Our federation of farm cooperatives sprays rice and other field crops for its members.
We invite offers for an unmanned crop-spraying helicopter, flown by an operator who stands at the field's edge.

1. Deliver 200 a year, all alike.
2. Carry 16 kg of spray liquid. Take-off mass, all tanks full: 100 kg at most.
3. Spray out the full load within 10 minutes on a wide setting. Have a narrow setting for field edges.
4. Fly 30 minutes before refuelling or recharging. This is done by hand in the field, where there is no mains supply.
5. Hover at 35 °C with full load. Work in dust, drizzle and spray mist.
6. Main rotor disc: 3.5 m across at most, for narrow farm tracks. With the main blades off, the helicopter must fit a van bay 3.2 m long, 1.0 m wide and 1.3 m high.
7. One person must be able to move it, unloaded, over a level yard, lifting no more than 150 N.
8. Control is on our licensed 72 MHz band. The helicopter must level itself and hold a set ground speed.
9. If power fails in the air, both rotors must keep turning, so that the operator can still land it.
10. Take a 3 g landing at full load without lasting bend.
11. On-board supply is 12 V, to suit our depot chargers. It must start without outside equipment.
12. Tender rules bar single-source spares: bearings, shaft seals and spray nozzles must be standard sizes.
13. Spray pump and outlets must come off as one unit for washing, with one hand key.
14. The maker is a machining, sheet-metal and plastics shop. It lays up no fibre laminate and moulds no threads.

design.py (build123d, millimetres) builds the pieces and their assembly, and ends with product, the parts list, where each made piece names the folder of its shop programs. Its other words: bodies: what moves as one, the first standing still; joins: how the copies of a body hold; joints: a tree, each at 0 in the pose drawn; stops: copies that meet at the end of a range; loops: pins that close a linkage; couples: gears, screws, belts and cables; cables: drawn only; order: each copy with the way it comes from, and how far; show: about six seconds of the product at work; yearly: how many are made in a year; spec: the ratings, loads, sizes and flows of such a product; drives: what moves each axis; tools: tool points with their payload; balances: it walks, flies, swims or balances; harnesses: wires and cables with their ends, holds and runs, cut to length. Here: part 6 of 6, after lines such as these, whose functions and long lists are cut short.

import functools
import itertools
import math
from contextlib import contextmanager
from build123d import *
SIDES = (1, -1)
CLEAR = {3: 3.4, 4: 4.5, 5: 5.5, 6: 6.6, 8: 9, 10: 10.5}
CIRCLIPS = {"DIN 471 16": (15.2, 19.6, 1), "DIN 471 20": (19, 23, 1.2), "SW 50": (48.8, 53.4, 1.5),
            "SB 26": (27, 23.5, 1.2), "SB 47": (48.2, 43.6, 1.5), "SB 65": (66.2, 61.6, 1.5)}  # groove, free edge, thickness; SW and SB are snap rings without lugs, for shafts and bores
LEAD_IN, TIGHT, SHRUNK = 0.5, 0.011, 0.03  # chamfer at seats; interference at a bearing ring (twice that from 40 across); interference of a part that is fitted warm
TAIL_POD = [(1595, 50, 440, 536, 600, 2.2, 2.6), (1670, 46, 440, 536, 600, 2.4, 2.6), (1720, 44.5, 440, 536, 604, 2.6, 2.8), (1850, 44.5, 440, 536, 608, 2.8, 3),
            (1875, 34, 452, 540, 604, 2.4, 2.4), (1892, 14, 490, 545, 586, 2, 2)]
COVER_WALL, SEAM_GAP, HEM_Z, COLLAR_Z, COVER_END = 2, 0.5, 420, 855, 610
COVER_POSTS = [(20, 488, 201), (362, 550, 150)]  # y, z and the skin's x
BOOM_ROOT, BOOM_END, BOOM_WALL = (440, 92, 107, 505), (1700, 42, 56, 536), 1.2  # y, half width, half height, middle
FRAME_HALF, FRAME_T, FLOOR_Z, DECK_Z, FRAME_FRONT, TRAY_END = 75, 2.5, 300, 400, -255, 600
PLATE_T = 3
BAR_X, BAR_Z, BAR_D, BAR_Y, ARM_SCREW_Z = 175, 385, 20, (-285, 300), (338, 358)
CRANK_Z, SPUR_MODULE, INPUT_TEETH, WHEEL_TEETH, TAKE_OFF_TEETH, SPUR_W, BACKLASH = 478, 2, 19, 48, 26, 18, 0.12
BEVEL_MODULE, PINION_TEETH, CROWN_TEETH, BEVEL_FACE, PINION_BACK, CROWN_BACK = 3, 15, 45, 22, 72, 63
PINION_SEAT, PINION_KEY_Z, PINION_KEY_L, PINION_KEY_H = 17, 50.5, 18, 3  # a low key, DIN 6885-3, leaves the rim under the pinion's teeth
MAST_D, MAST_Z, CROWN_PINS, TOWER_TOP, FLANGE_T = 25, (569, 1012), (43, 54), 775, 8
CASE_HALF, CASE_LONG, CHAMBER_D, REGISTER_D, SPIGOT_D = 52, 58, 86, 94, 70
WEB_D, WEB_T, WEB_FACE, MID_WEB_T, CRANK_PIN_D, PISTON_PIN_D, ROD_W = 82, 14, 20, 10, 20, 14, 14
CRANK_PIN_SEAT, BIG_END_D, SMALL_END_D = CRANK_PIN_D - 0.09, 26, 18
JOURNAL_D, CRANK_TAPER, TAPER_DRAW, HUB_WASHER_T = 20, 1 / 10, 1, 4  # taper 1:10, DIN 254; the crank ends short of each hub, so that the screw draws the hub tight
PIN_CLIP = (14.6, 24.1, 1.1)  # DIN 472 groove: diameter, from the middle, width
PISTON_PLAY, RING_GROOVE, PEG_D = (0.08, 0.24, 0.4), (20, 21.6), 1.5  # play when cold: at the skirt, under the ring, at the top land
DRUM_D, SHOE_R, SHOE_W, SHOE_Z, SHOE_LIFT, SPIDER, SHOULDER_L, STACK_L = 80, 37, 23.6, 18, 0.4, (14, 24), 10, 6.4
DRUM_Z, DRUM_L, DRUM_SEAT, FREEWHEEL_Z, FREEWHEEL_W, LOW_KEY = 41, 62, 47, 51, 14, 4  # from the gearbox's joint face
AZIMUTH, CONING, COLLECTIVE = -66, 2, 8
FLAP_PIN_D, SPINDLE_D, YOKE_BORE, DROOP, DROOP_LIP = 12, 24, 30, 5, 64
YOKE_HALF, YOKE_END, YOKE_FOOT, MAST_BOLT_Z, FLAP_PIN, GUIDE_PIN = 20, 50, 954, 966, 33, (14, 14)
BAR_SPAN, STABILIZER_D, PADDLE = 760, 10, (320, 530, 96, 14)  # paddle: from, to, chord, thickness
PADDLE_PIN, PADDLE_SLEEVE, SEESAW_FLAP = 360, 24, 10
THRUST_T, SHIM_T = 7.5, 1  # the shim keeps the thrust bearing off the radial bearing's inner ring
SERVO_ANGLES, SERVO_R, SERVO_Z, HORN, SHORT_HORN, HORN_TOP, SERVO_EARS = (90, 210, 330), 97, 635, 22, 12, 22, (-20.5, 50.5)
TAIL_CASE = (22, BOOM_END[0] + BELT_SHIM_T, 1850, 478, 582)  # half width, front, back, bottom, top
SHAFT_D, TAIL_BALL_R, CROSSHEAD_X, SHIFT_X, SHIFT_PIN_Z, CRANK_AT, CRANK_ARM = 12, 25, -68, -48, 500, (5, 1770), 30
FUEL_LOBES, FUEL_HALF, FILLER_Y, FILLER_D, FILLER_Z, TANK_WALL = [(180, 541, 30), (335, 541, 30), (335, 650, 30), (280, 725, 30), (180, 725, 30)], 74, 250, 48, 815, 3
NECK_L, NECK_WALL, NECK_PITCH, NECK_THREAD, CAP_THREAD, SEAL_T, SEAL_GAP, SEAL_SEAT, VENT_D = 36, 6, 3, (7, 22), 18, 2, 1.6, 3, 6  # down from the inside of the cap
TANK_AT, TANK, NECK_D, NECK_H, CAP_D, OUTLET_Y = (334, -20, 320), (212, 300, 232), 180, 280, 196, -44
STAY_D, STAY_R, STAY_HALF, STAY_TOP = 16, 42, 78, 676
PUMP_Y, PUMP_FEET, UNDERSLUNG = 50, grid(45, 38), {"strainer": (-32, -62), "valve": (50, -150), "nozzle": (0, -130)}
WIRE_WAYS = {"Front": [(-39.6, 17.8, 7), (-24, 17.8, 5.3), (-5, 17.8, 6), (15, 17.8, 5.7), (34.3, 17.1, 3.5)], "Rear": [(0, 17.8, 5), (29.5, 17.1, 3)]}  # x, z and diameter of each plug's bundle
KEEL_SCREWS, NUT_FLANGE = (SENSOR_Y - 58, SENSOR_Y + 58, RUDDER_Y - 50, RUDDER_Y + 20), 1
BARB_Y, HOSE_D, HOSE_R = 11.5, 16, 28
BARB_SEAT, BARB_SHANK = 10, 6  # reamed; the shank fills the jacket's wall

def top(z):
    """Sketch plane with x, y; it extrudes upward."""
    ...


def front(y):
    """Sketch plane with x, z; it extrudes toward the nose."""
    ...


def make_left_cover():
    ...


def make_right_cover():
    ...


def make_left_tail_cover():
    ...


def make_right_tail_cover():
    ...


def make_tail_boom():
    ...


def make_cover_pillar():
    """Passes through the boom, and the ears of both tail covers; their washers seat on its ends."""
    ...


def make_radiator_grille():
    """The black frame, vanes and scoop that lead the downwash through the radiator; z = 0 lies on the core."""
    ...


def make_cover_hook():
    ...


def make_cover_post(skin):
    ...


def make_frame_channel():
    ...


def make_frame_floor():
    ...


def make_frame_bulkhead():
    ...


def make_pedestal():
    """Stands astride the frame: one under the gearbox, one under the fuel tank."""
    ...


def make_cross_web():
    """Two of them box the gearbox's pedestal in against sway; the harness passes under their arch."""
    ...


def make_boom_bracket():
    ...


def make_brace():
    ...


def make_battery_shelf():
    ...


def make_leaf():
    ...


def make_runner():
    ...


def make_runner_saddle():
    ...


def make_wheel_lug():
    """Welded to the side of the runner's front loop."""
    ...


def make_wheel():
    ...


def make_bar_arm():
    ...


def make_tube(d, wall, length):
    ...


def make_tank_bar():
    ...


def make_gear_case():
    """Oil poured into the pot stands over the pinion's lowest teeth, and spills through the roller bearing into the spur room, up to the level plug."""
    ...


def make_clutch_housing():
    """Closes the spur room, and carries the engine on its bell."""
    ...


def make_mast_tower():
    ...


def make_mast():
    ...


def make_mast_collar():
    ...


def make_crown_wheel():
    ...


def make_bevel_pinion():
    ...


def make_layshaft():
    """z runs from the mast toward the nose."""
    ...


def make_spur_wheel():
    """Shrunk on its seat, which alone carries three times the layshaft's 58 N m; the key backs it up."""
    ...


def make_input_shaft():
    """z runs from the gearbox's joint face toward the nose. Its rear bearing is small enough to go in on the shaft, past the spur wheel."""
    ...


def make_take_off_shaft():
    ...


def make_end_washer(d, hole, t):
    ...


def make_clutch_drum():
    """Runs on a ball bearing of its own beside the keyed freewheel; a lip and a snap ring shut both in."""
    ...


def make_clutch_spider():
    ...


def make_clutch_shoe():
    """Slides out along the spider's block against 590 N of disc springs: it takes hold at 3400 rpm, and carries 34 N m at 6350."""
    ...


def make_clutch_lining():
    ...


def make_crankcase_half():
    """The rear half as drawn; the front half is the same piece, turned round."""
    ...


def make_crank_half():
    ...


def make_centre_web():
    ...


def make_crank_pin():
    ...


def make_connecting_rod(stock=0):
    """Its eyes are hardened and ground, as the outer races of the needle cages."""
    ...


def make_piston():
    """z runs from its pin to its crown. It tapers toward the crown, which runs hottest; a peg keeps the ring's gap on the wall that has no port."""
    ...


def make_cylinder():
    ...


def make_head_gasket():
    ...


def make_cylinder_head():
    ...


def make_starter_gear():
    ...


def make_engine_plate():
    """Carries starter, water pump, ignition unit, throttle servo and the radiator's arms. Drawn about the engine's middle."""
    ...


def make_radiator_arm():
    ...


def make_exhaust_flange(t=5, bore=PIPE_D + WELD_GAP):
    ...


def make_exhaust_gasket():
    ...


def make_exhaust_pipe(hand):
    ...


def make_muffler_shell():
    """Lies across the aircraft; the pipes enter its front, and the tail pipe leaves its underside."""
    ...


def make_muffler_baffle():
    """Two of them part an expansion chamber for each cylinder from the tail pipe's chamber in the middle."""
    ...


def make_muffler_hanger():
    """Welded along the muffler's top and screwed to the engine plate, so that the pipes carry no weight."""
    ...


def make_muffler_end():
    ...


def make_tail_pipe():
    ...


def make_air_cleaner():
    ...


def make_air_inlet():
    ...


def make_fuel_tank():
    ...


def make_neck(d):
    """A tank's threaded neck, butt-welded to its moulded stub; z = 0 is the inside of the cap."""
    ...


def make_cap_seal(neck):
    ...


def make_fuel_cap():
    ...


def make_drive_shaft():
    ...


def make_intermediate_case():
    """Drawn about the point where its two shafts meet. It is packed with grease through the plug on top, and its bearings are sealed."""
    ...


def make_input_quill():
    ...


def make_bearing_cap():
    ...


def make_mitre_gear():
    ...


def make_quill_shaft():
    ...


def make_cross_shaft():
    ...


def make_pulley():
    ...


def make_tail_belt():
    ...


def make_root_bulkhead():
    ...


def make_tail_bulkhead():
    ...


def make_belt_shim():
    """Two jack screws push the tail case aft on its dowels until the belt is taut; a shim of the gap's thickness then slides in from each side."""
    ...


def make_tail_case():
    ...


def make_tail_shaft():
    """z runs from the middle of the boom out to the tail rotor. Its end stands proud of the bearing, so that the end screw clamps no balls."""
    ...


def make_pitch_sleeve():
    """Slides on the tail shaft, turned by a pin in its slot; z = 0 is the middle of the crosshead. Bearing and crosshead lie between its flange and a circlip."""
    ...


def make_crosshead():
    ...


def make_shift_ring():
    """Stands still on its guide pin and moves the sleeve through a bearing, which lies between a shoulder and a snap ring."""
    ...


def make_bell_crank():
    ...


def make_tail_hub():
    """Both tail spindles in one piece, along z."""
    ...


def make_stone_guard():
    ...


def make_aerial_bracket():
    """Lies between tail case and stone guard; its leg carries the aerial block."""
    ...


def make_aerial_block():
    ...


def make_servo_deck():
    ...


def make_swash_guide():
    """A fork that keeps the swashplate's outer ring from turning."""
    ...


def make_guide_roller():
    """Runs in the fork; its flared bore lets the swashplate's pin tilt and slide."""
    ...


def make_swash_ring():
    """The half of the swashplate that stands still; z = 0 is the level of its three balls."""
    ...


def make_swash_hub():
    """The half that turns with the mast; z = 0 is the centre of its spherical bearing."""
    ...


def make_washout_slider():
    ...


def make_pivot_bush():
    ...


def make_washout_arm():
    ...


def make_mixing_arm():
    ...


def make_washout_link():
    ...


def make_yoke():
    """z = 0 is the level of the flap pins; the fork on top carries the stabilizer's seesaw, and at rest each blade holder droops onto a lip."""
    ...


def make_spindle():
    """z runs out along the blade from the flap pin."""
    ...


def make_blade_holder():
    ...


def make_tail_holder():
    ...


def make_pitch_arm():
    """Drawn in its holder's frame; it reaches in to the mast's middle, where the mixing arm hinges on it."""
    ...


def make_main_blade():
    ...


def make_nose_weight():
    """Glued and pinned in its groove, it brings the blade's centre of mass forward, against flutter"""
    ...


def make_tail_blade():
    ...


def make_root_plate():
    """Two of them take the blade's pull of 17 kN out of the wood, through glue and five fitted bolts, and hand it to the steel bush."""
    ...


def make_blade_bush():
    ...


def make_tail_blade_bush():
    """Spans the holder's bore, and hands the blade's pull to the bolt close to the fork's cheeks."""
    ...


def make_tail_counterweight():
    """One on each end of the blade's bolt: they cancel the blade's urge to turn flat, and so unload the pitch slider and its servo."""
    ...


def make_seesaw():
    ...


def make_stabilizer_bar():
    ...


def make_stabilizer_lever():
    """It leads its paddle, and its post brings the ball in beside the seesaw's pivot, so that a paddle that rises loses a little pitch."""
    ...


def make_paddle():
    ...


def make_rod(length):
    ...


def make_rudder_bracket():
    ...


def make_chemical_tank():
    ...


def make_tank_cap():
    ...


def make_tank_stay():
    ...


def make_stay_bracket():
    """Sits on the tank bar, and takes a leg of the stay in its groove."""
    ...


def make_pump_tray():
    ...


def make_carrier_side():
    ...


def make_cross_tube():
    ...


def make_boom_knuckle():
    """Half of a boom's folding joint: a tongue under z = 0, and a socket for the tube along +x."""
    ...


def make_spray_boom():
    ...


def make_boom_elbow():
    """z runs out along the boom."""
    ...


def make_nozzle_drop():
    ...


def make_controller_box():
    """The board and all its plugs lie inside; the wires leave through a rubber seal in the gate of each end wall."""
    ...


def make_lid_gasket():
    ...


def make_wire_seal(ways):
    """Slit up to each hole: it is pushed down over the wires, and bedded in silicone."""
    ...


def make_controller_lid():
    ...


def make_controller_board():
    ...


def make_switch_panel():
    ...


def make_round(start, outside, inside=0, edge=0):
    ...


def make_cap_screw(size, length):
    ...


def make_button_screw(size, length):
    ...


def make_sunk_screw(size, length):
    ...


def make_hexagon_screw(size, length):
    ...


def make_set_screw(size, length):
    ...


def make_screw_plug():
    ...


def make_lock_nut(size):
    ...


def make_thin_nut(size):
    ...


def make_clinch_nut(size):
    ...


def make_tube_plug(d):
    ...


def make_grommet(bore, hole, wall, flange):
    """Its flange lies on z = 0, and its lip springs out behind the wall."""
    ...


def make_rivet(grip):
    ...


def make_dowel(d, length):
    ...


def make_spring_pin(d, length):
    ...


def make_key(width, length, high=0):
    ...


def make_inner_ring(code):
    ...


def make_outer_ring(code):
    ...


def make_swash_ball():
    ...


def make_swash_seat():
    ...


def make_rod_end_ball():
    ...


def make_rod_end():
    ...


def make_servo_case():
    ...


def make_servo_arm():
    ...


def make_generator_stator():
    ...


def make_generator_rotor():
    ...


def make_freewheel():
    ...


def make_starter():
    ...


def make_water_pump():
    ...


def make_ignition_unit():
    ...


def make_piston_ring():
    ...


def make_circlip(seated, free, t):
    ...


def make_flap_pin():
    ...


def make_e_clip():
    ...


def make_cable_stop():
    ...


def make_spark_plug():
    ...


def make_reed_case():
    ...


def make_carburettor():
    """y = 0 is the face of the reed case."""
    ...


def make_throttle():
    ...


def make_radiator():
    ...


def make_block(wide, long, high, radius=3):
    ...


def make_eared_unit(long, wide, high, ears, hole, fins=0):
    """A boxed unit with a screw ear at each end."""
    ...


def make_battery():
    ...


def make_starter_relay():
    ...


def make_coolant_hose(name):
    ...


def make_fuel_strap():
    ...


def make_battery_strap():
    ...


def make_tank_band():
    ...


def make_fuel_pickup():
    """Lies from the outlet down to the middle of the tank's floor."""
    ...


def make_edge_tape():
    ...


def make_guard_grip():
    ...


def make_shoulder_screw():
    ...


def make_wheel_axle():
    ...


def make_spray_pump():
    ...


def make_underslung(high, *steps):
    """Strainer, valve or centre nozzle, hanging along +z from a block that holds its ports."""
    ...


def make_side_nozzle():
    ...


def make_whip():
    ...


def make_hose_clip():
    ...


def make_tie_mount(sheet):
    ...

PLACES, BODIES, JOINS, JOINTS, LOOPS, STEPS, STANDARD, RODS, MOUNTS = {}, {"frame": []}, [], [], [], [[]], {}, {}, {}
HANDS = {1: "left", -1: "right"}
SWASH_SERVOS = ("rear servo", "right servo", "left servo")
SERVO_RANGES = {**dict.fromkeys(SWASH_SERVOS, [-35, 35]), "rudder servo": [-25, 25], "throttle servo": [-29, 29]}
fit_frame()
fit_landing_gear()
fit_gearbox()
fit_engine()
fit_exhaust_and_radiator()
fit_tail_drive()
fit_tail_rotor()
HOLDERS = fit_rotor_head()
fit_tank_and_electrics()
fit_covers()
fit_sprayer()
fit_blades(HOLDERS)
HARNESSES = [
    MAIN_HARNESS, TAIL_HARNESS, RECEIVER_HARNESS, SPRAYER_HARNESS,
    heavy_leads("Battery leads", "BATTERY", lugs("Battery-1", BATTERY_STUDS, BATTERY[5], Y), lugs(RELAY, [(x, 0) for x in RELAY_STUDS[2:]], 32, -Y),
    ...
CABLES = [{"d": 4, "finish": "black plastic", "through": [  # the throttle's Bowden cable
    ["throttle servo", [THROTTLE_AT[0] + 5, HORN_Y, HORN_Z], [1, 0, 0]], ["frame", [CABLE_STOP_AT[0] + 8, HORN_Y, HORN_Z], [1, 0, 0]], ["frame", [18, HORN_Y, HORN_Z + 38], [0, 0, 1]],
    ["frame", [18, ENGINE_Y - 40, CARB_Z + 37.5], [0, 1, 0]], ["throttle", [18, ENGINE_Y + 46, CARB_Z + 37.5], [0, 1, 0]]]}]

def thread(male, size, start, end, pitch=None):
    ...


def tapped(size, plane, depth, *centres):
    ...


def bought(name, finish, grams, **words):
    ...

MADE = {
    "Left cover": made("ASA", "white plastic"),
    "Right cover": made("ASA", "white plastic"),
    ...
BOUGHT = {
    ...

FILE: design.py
    "Feed hose": bought("EPDM coolant hose 10 x 16, cut to length", "black rubber", 85, material="rubber EPDM"),
    "Pump hose": bought("EPDM coolant hose 10 x 16, cut to length", "black rubber", 14, material="rubber EPDM"),
    "Cross hose": bought("EPDM coolant hose 10 x 16, cut to length", "black rubber", 60, material="rubber EPDM"),
    "Return hose": bought("EPDM coolant hose 10 x 16, cut to length", "black rubber", 40, material="rubber EPDM"),
    "Hose clamp": bought("band hose clamp 16 x 8", "stainless steel", 2, material="stainless steel 304", flexible=True),
    "Bar plug": bought("ribbed end plug for tube 20 x 2", "black rubber", 2, material="TPE"),
    "Stay plug": bought("ribbed end plug for tube 16 x 2", "black rubber", 1, material="TPE"),
    "Hose clip": bought("cross clip for a 14 bar and an 8 hose", "black plastic", 3, material="PA6"),
    "Tie mount": bought("push-in cable tie mount, hole 5", "black plastic", 1, material="PA6"),
    "Keel tie mount": bought("push-in cable tie mount for thin sheet, hole 5", "black plastic", 1, material="PA6"),
    "Rivet nut": bought("blind rivet nut M4, flat head, hole 6", "stainless steel", 1.5, set=True, threads=tapped(4, top(-3), -6, (0, 0))),
    "Cover grommet": bought("rubber grommet 8 x 12", "black rubber", 2, material="rubber EPDM"),
    "Hook button": bought("push-in button 5", "black plastic", 0.5, material="PA6"),
    "Carrier damper": bought("rubber damper plug 12", "black rubber", 4, material="rubber EPDM"),
    "Spray pump": bought("double-acting piston pump 12 V 50 W, 2 L/min at 0.44 MPa", "dark grey plastic", 1500, threads=tapped(5, top(0), 9, *PUMP_FEET) + tapped(10, front(-38), -9, (44, 30))),
    "Relief valve": bought("in-line relief valve M10, opens at 0.55 MPa", "black plastic", 30, threads=[thread(True, 10, (0, 0, 0), (0, 0, -8))]),
    "Strainer": bought("line strainer with three-way bleed cock", "black plastic", 120, threads=tapped(5, top(0), 9, (14, 0), (-14, 0))),
    "Nozzle valve": bought("motor valve 12 V, three-way", "black plastic", 220, threads=tapped(5, top(0), 9, (14, 0), (-14, 0))),
    "Centre nozzle": bought("flat fan nozzle 8002 with drip stop", "black plastic", 60, threads=tapped(5, top(0), 9, (14, 0), (-14, 0))),
    "Side nozzle": bought("flat fan nozzle 11002 with drip stop", "black plastic", 55),
    "Tank joint": bought("tank joint with valve and O-ring", "black plastic", 30),
}


def copies(piece, shape):
    return [place * shape for place in PLACES[piece]]


if __name__ == "__main__":
    assembly = Compound(children=[
        *copies("Frame channel", make_frame_channel()),  # Frame channel
        *copies("Pedestal", make_pedestal()),  # Pedestal
        *copies("Cross web", make_cross_web()),  # Cross web
        *copies("Battery shelf", make_battery_shelf()),  # Battery shelf
        *copies("Frame bulkhead", make_frame_bulkhead()),  # Frame bulkhead
        *copies("Bar arm", make_bar_arm()),  # Bar arm
        *copies("Front cover post", make_cover_post(COVER_POSTS[0][2])),  # Front cover post
        *copies("Frame floor", make_frame_floor()),  # Frame floor
        *copies("Stay bracket", make_stay_bracket()),  # Stay bracket
        *copies("Tank bar", make_tank_bar()),  # Tank bar
        *copies("Leaf", make_leaf()),  # Leaf
        *copies("Runner", make_runner()),  # Runner
        *copies("Wheel lug", make_wheel_lug()),  # Wheel lug
        *copies("Wheel", make_wheel()),  # Wheel
        *copies("Wheel bush", make_round(0, [(10, 10)], 8.05, 0.2)),  # Wheel bush
        *copies("Wheel axle", make_wheel_axle()),  # Wheel axle
        *copies("Runner saddle", make_runner_saddle()),  # Runner saddle
        *copies("Gear case", make_gear_case()),  # Gear case
        *copies("Layshaft", make_layshaft()),  # Layshaft
        *copies("Spur wheel", make_spur_wheel()),  # Spur wheel
        *copies("Input shaft", make_input_shaft()),  # Input shaft
        *copies("Take-off shaft", make_take_off_shaft()),  # Take-off shaft
        *copies("Clutch housing", make_clutch_housing()),  # Clutch housing
        *copies("Clutch drum", make_clutch_drum()),  # Clutch drum
        *copies("Mast", make_mast()),  # Mast
        *copies("Mast tower", make_mast_tower()),  # Mast tower
        *copies("Mast collar", make_mast_collar()),  # Mast collar
        *copies("Servo deck", make_servo_deck()),  # Servo deck
        *copies("Centre web", make_centre_web()),  # Centre web
        *copies("Crank pin", make_crank_pin()),  # Crank pin
        *copies("Connecting rod", make_connecting_rod()),  # Connecting rod
        *copies("Crank half", make_crank_half()),  # Crank half
        *copies("Crankcase half", make_crankcase_half()),  # Crankcase half
        *copies("Piston", make_piston()),  # Piston
        *copies("Cylinder", make_cylinder()),  # Cylinder
        *copies("Head gasket", make_head_gasket()),  # Head gasket
        *copies("Cylinder head", make_cylinder_head()),  # Cylinder head
        *copies("Clutch spider", make_clutch_spider()),  # Clutch spider
        *copies("Clutch shoe", make_clutch_shoe()),  # Clutch shoe
        *copies("Engine plate", make_engine_plate()),  # Engine plate
        *copies("Radiator arm", make_radiator_arm()),  # Radiator arm
        *copies("Starter gear", make_starter_gear()),  # Starter gear
        *copies("Air cleaner", make_air_cleaner()),  # Air cleaner
        *copies("Air inlet", make_air_inlet()),  # Air inlet
        *copies("Muffler shell", make_muffler_shell()),  # Muffler shell
        *copies("Muffler hanger", make_muffler_hanger()),  # Muffler hanger
        *copies("Muffler baffle", make_muffler_baffle()),  # Muffler baffle
        *copies("Tail pipe", make_tail_pipe()),  # Tail pipe
        *copies("Muffler end", make_muffler_end()),  # Muffler end
        *copies("Left exhaust pipe", make_exhaust_pipe(1)),  # Left exhaust pipe
        *copies("Exhaust flange", make_exhaust_flange()),  # Exhaust flange
        *copies("Exhaust gasket", make_exhaust_gasket()),  # Exhaust gasket
        *copies("Right exhaust pipe", make_exhaust_pipe(-1)),  # Right exhaust pipe
        *copies("Radiator grille", make_radiator_grille()),  # Radiator grille
        *copies("Drive shaft", make_drive_shaft()),  # Drive shaft
        *copies("Intermediate case", make_intermediate_case()),  # Intermediate case
        *copies("Cross shaft", make_cross_shaft()),  # Cross shaft
        *copies("Bearing cap", make_bearing_cap()),  # Bearing cap
        *copies("Input quill", make_input_quill()),  # Input quill
        *copies("Quill shaft", make_quill_shaft()),  # Quill shaft
        *copies("Boom bracket", make_boom_bracket()),  # Boom bracket
        *copies("Brace", make_brace()),  # Brace
        *copies("Rear cover post", make_cover_post(COVER_POSTS[1][2])),  # Rear cover post
        *copies("Root bulkhead", make_root_bulkhead()),  # Root bulkhead
        *copies("Tail boom", make_tail_boom()),  # Tail boom
        *copies("Tail case", make_tail_case()),  # Tail case
        *copies("Belt shim", make_belt_shim()),  # Belt shim
        *copies("Tail bulkhead", make_tail_bulkhead()),  # Tail bulkhead
        *copies("Tail shaft", make_tail_shaft()),  # Tail shaft
        *copies("Pitch sleeve", make_pitch_sleeve()),  # Pitch sleeve
        *copies("Crosshead", make_crosshead()),  # Crosshead
        *copies("Shift ring", make_shift_ring()),  # Shift ring
        *copies("Tail hub", make_tail_hub()),  # Tail hub
        *copies("Tail holder", make_tail_holder()),  # Tail holder
        *copies("Tail thrust shim", make_end_washer(21, 12, SHIM_T)),  # Tail thrust shim
        *copies("Tail pitch rod", make_rod(RODS["Tail pitch rod"])),  # Tail pitch rod
        *copies("Tail blade", make_tail_blade()),  # Tail blade
        *copies("Tail blade bush", make_tail_blade_bush()),  # Tail blade bush
        *copies("Tail counterweight", make_tail_counterweight()),  # Tail counterweight
        *copies("Bell crank", make_bell_crank()),  # Bell crank
        *copies("Pivot bush", make_pivot_bush()),  # Pivot bush
        *copies("Shift rod", make_rod(RODS["Shift rod"])),  # Shift rod
        *copies("Rudder bracket", make_rudder_bracket()),  # Rudder bracket
        *copies("Rudder rod", make_rod(RODS["Rudder rod"])),  # Rudder rod
        *copies("Tail cover spacer", make_tube(10, 2, TAIL_POD[2][1] - COVER_WALL - TAIL_CASE[0])),  # Tail cover spacer
        *copies("Cover pillar", make_cover_pillar()),  # Cover pillar
        *copies("Left tail cover", make_left_tail_cover()),  # Left tail cover
        *copies("Right tail cover", make_right_tail_cover()),  # Right tail cover
        *copies("Aerial bracket", make_aerial_bracket()),  # Aerial bracket
        *copies("Aerial block", make_aerial_block()),  # Aerial block
        *copies("Stone guard", make_stone_guard()),  # Stone guard
        *copies("Swash hub", make_swash_hub()),  # Swash hub
        *copies("Swash ring", make_swash_ring()),  # Swash ring
        *copies("Guide roller", make_guide_roller()),  # Guide roller
        *copies("Swash guide", make_swash_guide()),  # Swash guide
        *copies("Servo rod", make_rod(RODS["Servo rod"])),  # Servo rod
        *copies("Washout slider", make_washout_slider()),  # Washout slider
        *copies("Washout link", make_washout_link()),  # Washout link
        *copies("Washout rod", make_rod(RODS["Washout rod"])),  # Washout rod
        *copies("Washout arm", make_washout_arm()),  # Washout arm
        *copies("Yoke", make_yoke()),  # Yoke
        *copies("Seesaw", make_seesaw()),  # Seesaw
        *copies("Stabilizer bar", make_stabilizer_bar()),  # Stabilizer bar
        *copies("Stabilizer lever", make_stabilizer_lever()),  # Stabilizer lever
        *copies("Paddle", make_paddle()),  # Paddle
        *copies("Spindle", make_spindle()),  # Spindle
        *copies("Blade holder", make_blade_holder()),  # Blade holder
        *copies("Thrust shim", make_end_washer(29.7, 24, SHIM_T)),  # Thrust shim
        *copies("Pitch arm", make_pitch_arm()),  # Pitch arm
        *copies("Mixing arm", make_mixing_arm()),  # Mixing arm
        *copies("Pitch rod", make_rod(RODS["Pitch rod"])),  # Pitch rod
        *copies("Seesaw rod", make_rod(RODS["Seesaw rod"])),  # Seesaw rod
        *copies("Stabilizer rod", make_rod(RODS["Stabilizer rod"])),  # Stabilizer rod
        *copies("Fuel tank", make_fuel_tank()),  # Fuel tank
        *copies("Fuel neck", make_neck(FILLER_D)),  # Fuel neck
        *copies("Switch panel", make_switch_panel()),  # Switch panel
        *copies("Fuel cap", make_fuel_cap()),  # Fuel cap
        *copies("Fuel cap seal", make_cap_seal(FILLER_D)),  # Fuel cap seal
        *copies("Controller box", make_controller_box()),  # Controller box
        *copies("Controller board", make_controller_board()),  # Controller board
        *copies("Controller lid", make_controller_lid()),  # Controller lid
        *copies("Lid gasket", make_lid_gasket()),  # Lid gasket
        *copies("Front wire seal", make_wire_seal(WIRE_WAYS["Front"])),  # Front wire seal
        *copies("Rear wire seal", make_wire_seal(WIRE_WAYS["Rear"])),  # Rear wire seal
        *copies("Left cover", make_left_cover()),  # Left cover
        *copies("Right cover", make_right_cover()),  # Right cover
        *copies("Cover hook", make_cover_hook()),  # Cover hook
        *copies("Pump tray", make_pump_tray()),  # Pump tray
        *copies("Carrier side", make_carrier_side()),  # Carrier side
        *copies("Cross tube", make_cross_tube()),  # Cross tube
        *copies("Boom knuckle", make_boom_knuckle()),  # Boom knuckle
        *copies("Spray boom", make_spray_boom()),  # Spray boom
        *copies("Boom elbow", make_boom_elbow()),  # Boom elbow
        *copies("Nozzle drop", make_nozzle_drop()),  # Nozzle drop
        *copies("Tank stay", make_tank_stay()),  # Tank stay
        *copies("Chemical tank", make_chemical_tank()),  # Chemical tank
        *copies("Tank neck", make_neck(NECK_D)),  # Tank neck
        *copies("Tank cap", make_tank_cap()),  # Tank cap
        *copies("Tank cap seal", make_cap_seal(NECK_D)),  # Tank cap seal
        *copies("Main blade", make_main_blade()),  # Main blade
        *copies("Nose weight", make_nose_weight()),  # Nose weight
        *copies("Root plate", make_root_plate()),  # Root plate
        *copies("Blade bush", make_blade_bush()),  # Blade bush
        *copies("Tie mount", make_tie_mount(PLATE_T)),  # Tie mount
        *copies("Keel tie mount", make_tie_mount(BOOM_WALL)),  # Keel tie mount
        *copies("Deck grommet", make_grommet(44, 50, FRAME_T, 58)),  # Deck grommet
        *copies("Starter relay", make_starter_relay()),  # Starter relay
        *copies("Hose clip", make_hose_clip()),  # Hose clip
        *copies("Bar plug", make_tube_plug(BAR_D)),  # Bar plug
        *copies("Engine buffer", make_round(-12, [(6, 0), (25, CRANK_Z - CASE_HALF - DECK_Z)])),  # Engine buffer
        *copies("Bevel pinion", make_bevel_pinion()),  # Bevel pinion
        *copies("Pinion washer", make_end_washer(20, 5.3, 2)),  # Pinion washer
        *copies("Take-off seal", make_round(0, [(22.2, 7)], SHAFT_D, 0.3)),  # Take-off seal
        *copies("Oil plug", make_round(-9, [(10, 0), (16, 8)], edge=0.5)),  # Oil plug
        *copies("Screw plug", make_screw_plug()),  # Screw plug
        *copies("Input seal", make_round(0, [(35.2, 5)], 25, 0.3)),  # Input seal
        *copies("Freewheel", make_freewheel()),  # Freewheel
        *copies("Crown wheel", make_crown_wheel()),  # Crown wheel
        *copies("Big-end bearing", make_round(-7, [(BIG_END_D, 7)], CRANK_PIN_D + 0.04, 0.3)),  # Big-end bearing
        *copies("Small-end bearing", make_round(-6.5, [(SMALL_END_D, 6.5)], PISTON_PIN_D + 0.04, 0.3)),  # Small-end bearing
        *copies("Crank seal", make_round(0, [(35.2, 7)], 20, 0.3)),  # Crank seal
        *copies("Piston pin", make_round(-24, [(PISTON_PIN_D, 24)], 9, 0.4)),  # Piston pin
        *copies("Piston pin clip", make_circlip(PIN_CLIP[0], 11, 1)),  # Piston pin clip
        *copies("Piston ring", make_piston_ring()),  # Piston ring
        *copies("Hose barb", make_round(-BARB_SHANK, [(BARB_SEAT + SHRUNK, 0), (13, 3), (10, 16)], 7, 0.3)),  # Hose barb
        *copies("Spark plug", make_spark_plug()),  # Spark plug
        *copies("Reed case", make_reed_case()),  # Reed case
        *copies("Clutch lining", make_clutch_lining()),  # Clutch lining
        *copies("Disc spring stack", make_end_washer(12.5, 6.2, STACK_L)),  # Disc spring stack
        *copies("Shoulder screw", make_shoulder_screw()),  # Shoulder screw
        *copies("Flywheel washer", make_end_washer(23, 8.4, HUB_WASHER_T)),  # Flywheel washer
        *copies("Cable stop", make_cable_stop()),  # Cable stop
        *copies("Servo case", make_servo_case()),  # Servo case
        *copies("Servo arm", make_servo_arm()),  # Servo arm
        *copies("Starter", make_starter()),  # Starter
        *copies("Water pump", make_water_pump()),  # Water pump
        *copies("Ignition unit", make_ignition_unit()),  # Ignition unit
        *copies("Generator stator", make_generator_stator()),  # Generator stator
        *copies("Generator rotor", make_generator_rotor()),  # Generator rotor
        *copies("Carburettor", make_carburettor()),  # Carburettor
        *copies("Throttle", make_throttle()),  # Throttle
        *copies("Intake grommet", make_grommet(33, 40, TANK_WALL + 0.2, 48)),  # Intake grommet
        *copies("Air filter", make_round(0, [(44, 8)])),  # Air filter
        *copies("Radiator", make_radiator()),  # Radiator
        *copies("Feed hose", make_coolant_hose("Feed hose")),  # Feed hose
        *copies("Hose clamp", make_round(0, [(HOSE_D + 1.2, 8)], HOSE_D)),  # Hose clamp
        *copies("Pump hose", make_coolant_hose("Pump hose")),  # Pump hose
        *copies("Cross hose", make_coolant_hose("Cross hose")),  # Cross hose
        *copies("Return hose", make_coolant_hose("Return hose")),  # Return hose
        *copies("Shaft coupling", make_round(-16, [(25, 16)], SHAFT_D, 0.5)),  # Shaft coupling
        *copies("Mitre gear", make_mitre_gear()),  # Mitre gear
        *copies("Pulley", make_pulley()),  # Pulley
        *copies("Rivet nut", make_round(-9, [(6, -BOOM_WALL - 1.8), (8, -BOOM_WALL - 0.3), (6, 0), (9, NUT_FLANGE)], 4)),  # Rivet nut
        *copies("Tail belt", make_tail_belt()),  # Tail belt
        *copies("Tail washer", make_end_washer(15, 5.3, 1.2)),  # Tail washer
        *copies("Tail thrust bearing", make_round(0, [(21, THRUST_T)], 8, 0.3)),  # Tail thrust bearing
        *copies("Tail spindle washer", make_end_washer(20, 5.3, 3)),  # Tail spindle washer
        *copies("Rod end", make_rod_end()),  # Rod end
        *copies("Rod end ball", make_rod_end_ball()),  # Rod end ball
        *copies("Whip aerial", make_whip()),  # Whip aerial
        *copies("Guard grip", make_guard_grip()),  # Guard grip
        *copies("Swash bearing seat", make_swash_seat()),  # Swash bearing seat
        *copies("Swash bearing ball", make_swash_ball()),  # Swash bearing ball
        *copies("Swash bush", make_round(-15, [(30 + SHRUNK, 15)], MAST_D + 0.02, 0.4)),  # Swash bush
        *copies("Seesaw buffer", make_block(12, 2 * YOKE_HALF, 12.3, 0.5)),  # Seesaw buffer
        *copies("Seesaw bush", make_round(0, [(12, 10)], STABILIZER_D + 0.05, 0.2)),  # Seesaw bush
        *copies("Flap damper", make_round(0, [(YOKE_BORE + 0.6, 8)], SPINDLE_D)),  # Flap damper
        *copies("Flap pin", make_flap_pin()),  # Flap pin
        *copies("Flap bush", make_round(-10, [(FLAP_PIN_D + 2 + SHRUNK, 10)], FLAP_PIN_D + 0.03, 0.2)),  # Flap bush
        *copies("Thrust bearing", make_round(0, [(30, THRUST_T)], 17, 0.3)),  # Thrust bearing
        *copies("Spindle washer", make_end_washer(28, 10.5, 5)),  # Spindle washer
        *copies("Edge tape", make_edge_tape()),  # Edge tape
        *copies("Main switch", make_round(-16, [(12, 0), (18, 4), (5, 20)], edge=0.4)),  # Main switch
        *copies("Starter button", make_round(-16, [(12, 0), (18, 4), (11, 8)], edge=0.4)),  # Starter button
        *copies("Warning lamp", make_round(-12, [(8, 0), (13, 9)], edge=0.4)),  # Warning lamp
        *copies("Coolant fuse", make_round(-16, [(12, 0), (18, 4), (14, 14)], edge=0.4)),  # Coolant fuse
        *copies("Satellite antenna", make_round(-10, [(10, 0), (44, 14), (34, 20)], edge=1)),  # Satellite antenna
        *copies("Fuel grommet", make_grommet(7.4, 12, TANK_WALL + 0.2, 20)),  # Fuel grommet
        *copies("Fuel cock", make_round(-10, [(9.2, -6.4), (8.2, 2), (20, 22)], [(5, 14), (0, 22)], 0.8)),  # Fuel cock
        *copies("Fuel pickup", make_fuel_pickup()),  # Fuel pickup
        *copies("Fuel strap", make_fuel_strap()),  # Fuel strap
        *copies("Breather", make_grommet(2, VENT_D, 3, 12)),  # Breather
        *copies("Battery", make_battery()),  # Battery
        *copies("Battery strap", make_battery_strap()),  # Battery strap
        *copies("Regulator", make_eared_unit(62, 50, 26, 40, CLEAR[6], 7)),  # Regulator
        *copies("Controller damper", make_round(-5, [(4, 0), (15, 15)], [(0, 8), (4, 15)])),  # Controller damper
        *copies("Board spacer", make_round(-5, [(3, 0), (5.5, 7)], [(0, 1.5), (3, 7)])),  # Board spacer
        *copies("Heading sensor", make_eared_unit(96, 56, 70, 58, CLEAR[4])),  # Heading sensor
        *copies("Radio receiver", make_block(70, 50, 22)),  # Radio receiver
        *copies("Cover grommet", make_round(-9, [(14.4, -5), (12.4, 2.5), (22, 5)], 7.7)),  # Cover grommet
        *copies("Hook button", make_round(-11, [(5.09, 0), (10, 2.5)], edge=0.5)),  # Hook button
        *copies("Spray pump", make_spray_pump()),  # Spray pump
        *copies("Relief valve", make_round(-8, [(10, 0), (20, 26), (12, 34)], 4, 0.5)),  # Relief valve
        *copies("Strainer", make_underslung(24, (30, 40), (26, 72))),  # Strainer
        *copies("Nozzle valve", make_underslung(46, (30, 56), (20, 74))),  # Nozzle valve
        *copies("Centre nozzle", make_underslung(22, (18, 54), (24, 70), (9, 76))),  # Centre nozzle
        *copies("Carrier damper", make_round(-10, [(14.4, -FRAME_T - PLATE_T), (12.4, 0), (20, 5)], edge=1)),  # Carrier damper
        *copies("Side nozzle", make_side_nozzle()),  # Side nozzle
        *copies("Stay plug", make_tube_plug(STAY_D)),  # Stay plug
        *copies("Tank grommet", make_grommet(14, 20, TANK_WALL + 0.2, 28)),  # Tank grommet
        *copies("Tank joint", make_round(-10, [(16.2, -6.4), (15, 2), (28, 20)], 7, 0.8)),  # Tank joint
        *copies("Tank band", make_tank_band()),  # Tank band
        *copies("Clinch nut M5", make_clinch_nut(5)),  # Clinch nut M5
        *copies("Clinch nut M4", make_clinch_nut(4)),  # Clinch nut M4
        *copies("Button screw M4x8", make_button_screw(4, 8)),  # Button screw M4x8
        *copies("Rivet 4x5.5", make_rivet(5.5)),  # Rivet 4x5.5
        *copies("Cap screw M6x25", make_cap_screw(6, 25)),  # Cap screw M6x25
        *copies("Button screw M5x12", make_button_screw(5, 12)),  # Button screw M5x12
        *copies("Rivet 4x5", make_rivet(5)),  # Rivet 4x5
        *copies("Spring pin 5x32", make_spring_pin(5, 32)),  # Spring pin 5x32
        *copies("Button screw M6x30", make_button_screw(6, 30)),  # Button screw M6x30
        *copies("Dowel 6x20", make_dowel(6, 20)),  # Dowel 6x20
        *copies("Bearing 6204 outer ring", make_outer_ring("6204")),  # Bearing 6204 outer ring
        *copies("Bearing 6204 inner ring", make_inner_ring("6204")),  # Bearing 6204 inner ring
        *copies("Bearing 6201 outer ring", make_outer_ring("6201")),  # Bearing 6201 outer ring
        *copies("Bearing 6201 inner ring", make_inner_ring("6201")),  # Bearing 6201 inner ring
        *copies("Bearing 6001 outer ring", make_outer_ring("6001")),  # Bearing 6001 outer ring
        *copies("Bearing 6001 inner ring", make_inner_ring("6001")),  # Bearing 6001 inner ring
        *copies("Key 5x20", make_key(5, 20)),  # Key 5x20

        *copies("Key 5x18", make_key(5, PINION_KEY_L, PINION_KEY_H)),  # Key 5x18
        *copies("Key 6x18", make_key(6, 18)),  # Key 6x18
        *copies("Key 6x16", make_key(6, 16, LOW_KEY)),  # Key 6x16
        *copies("Sunk screw M4x25", make_sunk_screw(4, 25)),  # Sunk screw M4x25
        *copies("Cap screw M5x12", make_cap_screw(5, 12)),  # Cap screw M5x12
        *copies("Cap screw M5x50", make_cap_screw(5, 50)),  # Cap screw M5x50
        *copies("Cap screw M6x12", make_cap_screw(6, 12)),  # Cap screw M6x12
        *copies("Spring pin 8x40", make_spring_pin(8, 40)),  # Spring pin 8x40
        *copies("Bearing 6205 outer ring", make_outer_ring("6205")),  # Bearing 6205 outer ring
        *copies("Bearing 6205 inner ring", make_inner_ring("6205")),  # Bearing 6205 inner ring
        *copies("Set screw M6x8", make_set_screw(6, 8)),  # Set screw M6x8
        *copies("Cap screw M8x120", make_cap_screw(8, 120)),  # Cap screw M8x120
        *copies("Cap screw M8x16", make_cap_screw(8, 16)),  # Cap screw M8x16
        *copies("Button screw M5x10", make_button_screw(5, 10)),  # Button screw M5x10
        *copies("Rivet 4x6", make_rivet(6)),  # Rivet 4x6
        *copies("Cap screw M6x130", make_cap_screw(6, 130)),  # Cap screw M6x130
        *copies("Button screw M4x12", make_button_screw(4, 12)),  # Button screw M4x12
        *copies("Lock nut M4", make_lock_nut(4)),  # Lock nut M4
        *copies("Cap screw M4x20", make_cap_screw(4, 20)),  # Cap screw M4x20
        *copies("Spring pin 4x24", make_spring_pin(4, 24)),  # Spring pin 4x24
        *copies("Cap screw M4x12", make_cap_screw(4, 12)),  # Cap screw M4x12
        *copies("Spring pin 4x40", make_spring_pin(4, 40)),  # Spring pin 4x40
        *copies("Clinch nut M6", make_clinch_nut(6)),  # Clinch nut M6
        *copies("Cap screw M6x20", make_cap_screw(6, 20)),  # Cap screw M6x20
        *copies("Cap screw M5x30", make_cap_screw(5, 30)),  # Cap screw M5x30
        *copies("Dowel 5x50", make_dowel(5, 50)),  # Dowel 5x50
        *copies("Bearing 6803 outer ring", make_outer_ring("6803")),  # Bearing 6803 outer ring
        *copies("Bearing 6803 inner ring", make_inner_ring("6803")),  # Bearing 6803 inner ring
        *copies("Spring pin 3x16", make_spring_pin(3, 16)),  # Spring pin 3x16
        *copies("Bearing 688 outer ring", make_outer_ring("688")),  # Bearing 688 outer ring
        *copies("Bearing 688 inner ring", make_inner_ring("688")),  # Bearing 688 inner ring
        *copies("Cap screw M5x10", make_cap_screw(5, 10)),  # Cap screw M5x10
        *copies("Button screw M4x20", make_button_screw(4, 20)),  # Button screw M4x20
        *copies("Lock nut M5", make_lock_nut(5)),  # Lock nut M5
        *copies("Button screw M4x14", make_button_screw(4, 14)),  # Button screw M4x14
        *copies("Button screw M5x30", make_button_screw(5, 30)),  # Button screw M5x30
        *copies("Cap screw M5x20", make_cap_screw(5, 20)),  # Cap screw M5x20
        *copies("Lock nut M6", make_lock_nut(6)),  # Lock nut M6
        *copies("Bearing 6810 outer ring", make_outer_ring("6810")),  # Bearing 6810 outer ring
        *copies("Bearing 6810 inner ring", make_inner_ring("6810")),  # Bearing 6810 inner ring
        *copies("Dowel 5x30", make_dowel(5, 30)),  # Dowel 5x30
        *copies("Dowel 4x50", make_dowel(4, 50)),  # Dowel 4x50
        *copies("Lock nut M10", make_lock_nut(10)),  # Lock nut M10
        *copies("Spring pin 3x20", make_spring_pin(3, 20)),  # Spring pin 3x20
        *copies("Spring pin 3x14", make_spring_pin(3, 14)),  # Spring pin 3x14
        *copies("E-clip", make_e_clip()),  # E-clip
        *copies("Bearing 6903 outer ring", make_outer_ring("6903")),  # Bearing 6903 outer ring
        *copies("Bearing 6903 inner ring", make_inner_ring("6903")),  # Bearing 6903 inner ring
        *copies("Cap screw M5x16", make_cap_screw(5, 16)),  # Cap screw M5x16
        *copies("Thin nut M12", make_thin_nut(12)),  # Thin nut M12
        *copies("Thin nut M8", make_thin_nut(8)),  # Thin nut M8
        *copies("Thin nut M10", make_thin_nut(10)),  # Thin nut M10
        *copies("Button screw M6x10", make_button_screw(6, 10)),  # Button screw M6x10
        *copies("Button screw M3x6", make_button_screw(3, 6)),  # Button screw M3x6
        *copies("Wave washer M6", make_end_washer(12, 6.4, 0.5)),  # Wave washer M6
        *copies("Cap screw M6x30", make_cap_screw(6, 30)),  # Cap screw M6x30
        *copies("Rivet 4x9", make_rivet(9)),  # Rivet 4x9
        *copies("Cap screw M8x30", make_cap_screw(8, 30)),  # Cap screw M8x30
        *copies("Cap screw M10x25", make_cap_screw(10, 25)),  # Cap screw M10x25
        *copies("Hexagon screw M6x16", make_hexagon_screw(6, 16)),  # Hexagon screw M6x16
        *copies("Set screw M5x12", make_set_screw(5, 12)),  # Set screw M5x12
        *copies("Washer M4", make_end_washer(9, 4.3, 0.8)),  # Washer M4
        *copies("Dowel 5x12", make_dowel(5, 12)),  # Dowel 5x12
        *copies("Dowel 4x30", make_dowel(4, 30)),  # Dowel 4x30
        *copies("Spring pin 1.5x6", make_spring_pin(PEG_D, 6)),  # Spring pin 1.5x6
        *copies("Key 3x12", make_key(3, 12)),  # Key 3x12
        *copies("Fitted bolt M5x65", make_cap_screw(5, 65)),  # Fitted bolt M5x65
        *copies("Fitted bolt M6x39", make_cap_screw(6, 39)),  # Fitted bolt M6x39
        *copies("Fitted bolt M10x54", make_cap_screw(10, 54)),  # Fitted bolt M10x54
        *copies("Fitted bolt M10x58", make_cap_screw(10, 58)),  # Fitted bolt M10x58
        *copies("Bearing NJ204 outer ring", make_outer_ring("NJ204")),  # Bearing NJ204 outer ring
        *copies("Bearing NJ204 inner ring", make_inner_ring("NJ204")),  # Bearing NJ204 inner ring
        *copies("Bearing 6303 outer ring", make_outer_ring("6303")),  # Bearing 6303 outer ring
        *copies("Bearing 6303 inner ring", make_inner_ring("6303")),  # Bearing 6303 inner ring
        *copies("Bearing 6005 outer ring", make_outer_ring("6005")),  # Bearing 6005 outer ring
        *copies("Bearing 6005 inner ring", make_inner_ring("6005")),  # Bearing 6005 inner ring
        *copies("Bearing 16005 outer ring", make_outer_ring("16005")),  # Bearing 16005 outer ring
        *copies("Bearing 16005 inner ring", make_inner_ring("16005")),  # Bearing 16005 inner ring
        *copies("Circlip DIN 471 16", make_circlip(*CIRCLIPS["DIN 471 16"])),  # Circlip DIN 471 16
        *copies("Circlip DIN 471 20", make_circlip(*CIRCLIPS["DIN 471 20"])),  # Circlip DIN 471 20
        *copies("Circlip SW 50", make_circlip(*CIRCLIPS["SW 50"])),  # Circlip SW 50
        *copies("Circlip SB 26", make_circlip(*CIRCLIPS["SB 26"])),  # Circlip SB 26
        *copies("Circlip SB 47", make_circlip(*CIRCLIPS["SB 47"])),  # Circlip SB 47
        *copies("Circlip SB 65", make_circlip(*CIRCLIPS["SB 65"])),  # Circlip SB 65
    ])

ROTOR_RPM = 838
TAIL_RATIO = CROWN_TEETH / PINION_TEETH * WHEEL_TEETH / TAKE_OFF_TEETH
product = {
    "name": "Unmanned crop-spraying helicopter",
    "yearly": 200,
    "pieces": {**{name: {"folder": name.lower().replace(" ", "_").replace("-", "_"), **words} for name, words in MADE.items()}, **BOUGHT, **STANDARD},
    "bodies": BODIES,
    "joins": JOINS,
    "joints": JOINTS,
    "loops": LOOPS,
    "couples": [
        {"follows": "layshaft", "drive": "main rotor", "ratio": CROWN_TEETH / PINION_TEETH, "between": ["Bevel pinion-1", "Crown wheel-1"]},
        {"follows": "input shaft", "drive": "layshaft", "ratio": -WHEEL_TEETH / INPUT_TEETH, "between": ["Input shaft-1", "Spur wheel-1"]},
        {"follows": "crankshaft", "drive": "input shaft", "ratio": 1, "between": ["Clutch lining-1", "Clutch drum-1"], "friction": True},  # a centrifugal clutch, which lets go at idle
        {"follows": "tail drive shaft", "drive": "layshaft", "ratio": -WHEEL_TEETH / TAKE_OFF_TEETH, "between": ["Take-off shaft-1", "Spur wheel-1"]},
        {"follows": "cross shaft", "drive": "tail drive shaft", "ratio": -1, "between": ["Mitre gear-1", "Mitre gear-2"]},
        {"follows": "tail rotor", "drive": "cross shaft", "between": ["Pulley-2", "Pulley-1"], "belt": "Tail belt-1"},
        {"follows": "throttle", "drive": "throttle servo", "ratio": HORN / 18, "cable": True}],
    "stops": [*[{"joint": "seesaw", "at": s * SEESAW_FLAP, "between": ["Seesaw-1", "Seesaw buffer-1"]} for s in SIDES],
              *[{"joint": f"main blade {k} flap", "at": -CONING - DROOP, "between": [f"Blade holder-{k}", "Yoke-1"]} for k in (1, 2)],
              *[{"joint": f"{hand} boom fold", "at": angle, "between": [f"Boom knuckle-{k + 2}", f"Boom knuckle-{k}"]} for k, hand in enumerate(HANDS.values(), 1) for angle in (0, 90)]],
    # The engine gives 15.4 kW at 6350 rpm. The three swashplate servos together give collective, and against each other cyclic; the controller limits their sum.
    "drives": [{"joint": "main rotor", "by": ["Crankcase half-1", "Crank half-1"], "rated": 175, "peak": 190, "speed": 6 * ROTOR_RPM},
               *[{"joint": name, "by": [BODIES[name][0].replace("arm", "case"), BODIES[name][0]], "rated": 2, "peak": 5, "speed": 300} for name in SERVO_RANGES]],
    "tools": [{"on": f"Chemical tank-{k}", "at": [s * TANK_AT[0], TANK_AT[1], TANK_AT[2]], "payload_kg": 8} for k, s in enumerate(SIDES, 1)],
    "balances": True,  # it flies
    "cables": CABLES,
    "harnesses": HARNESSES,
    "order": STEPS[0],
    "show": [{"move": {"main rotor": 180, "throttle servo": 20, **dict.fromkeys(SWASH_SERVOS, 22)}, "seconds": 2, "steady": True},
             {"move": {"main rotor": 360, "rear servo": -12, "left servo": 14, "right servo": 0, "rudder servo": 18}, "seconds": 2, "steady": True},
             {"move": {"left boom fold": 90, "right boom fold": 90, **dict.fromkeys(SERVO_RANGES, 0)}, "seconds": 2}],
    "spec": {"grams": 71400, "volts": 12, "rpm": ROTOR_RPM, "use": "outdoor"},
}
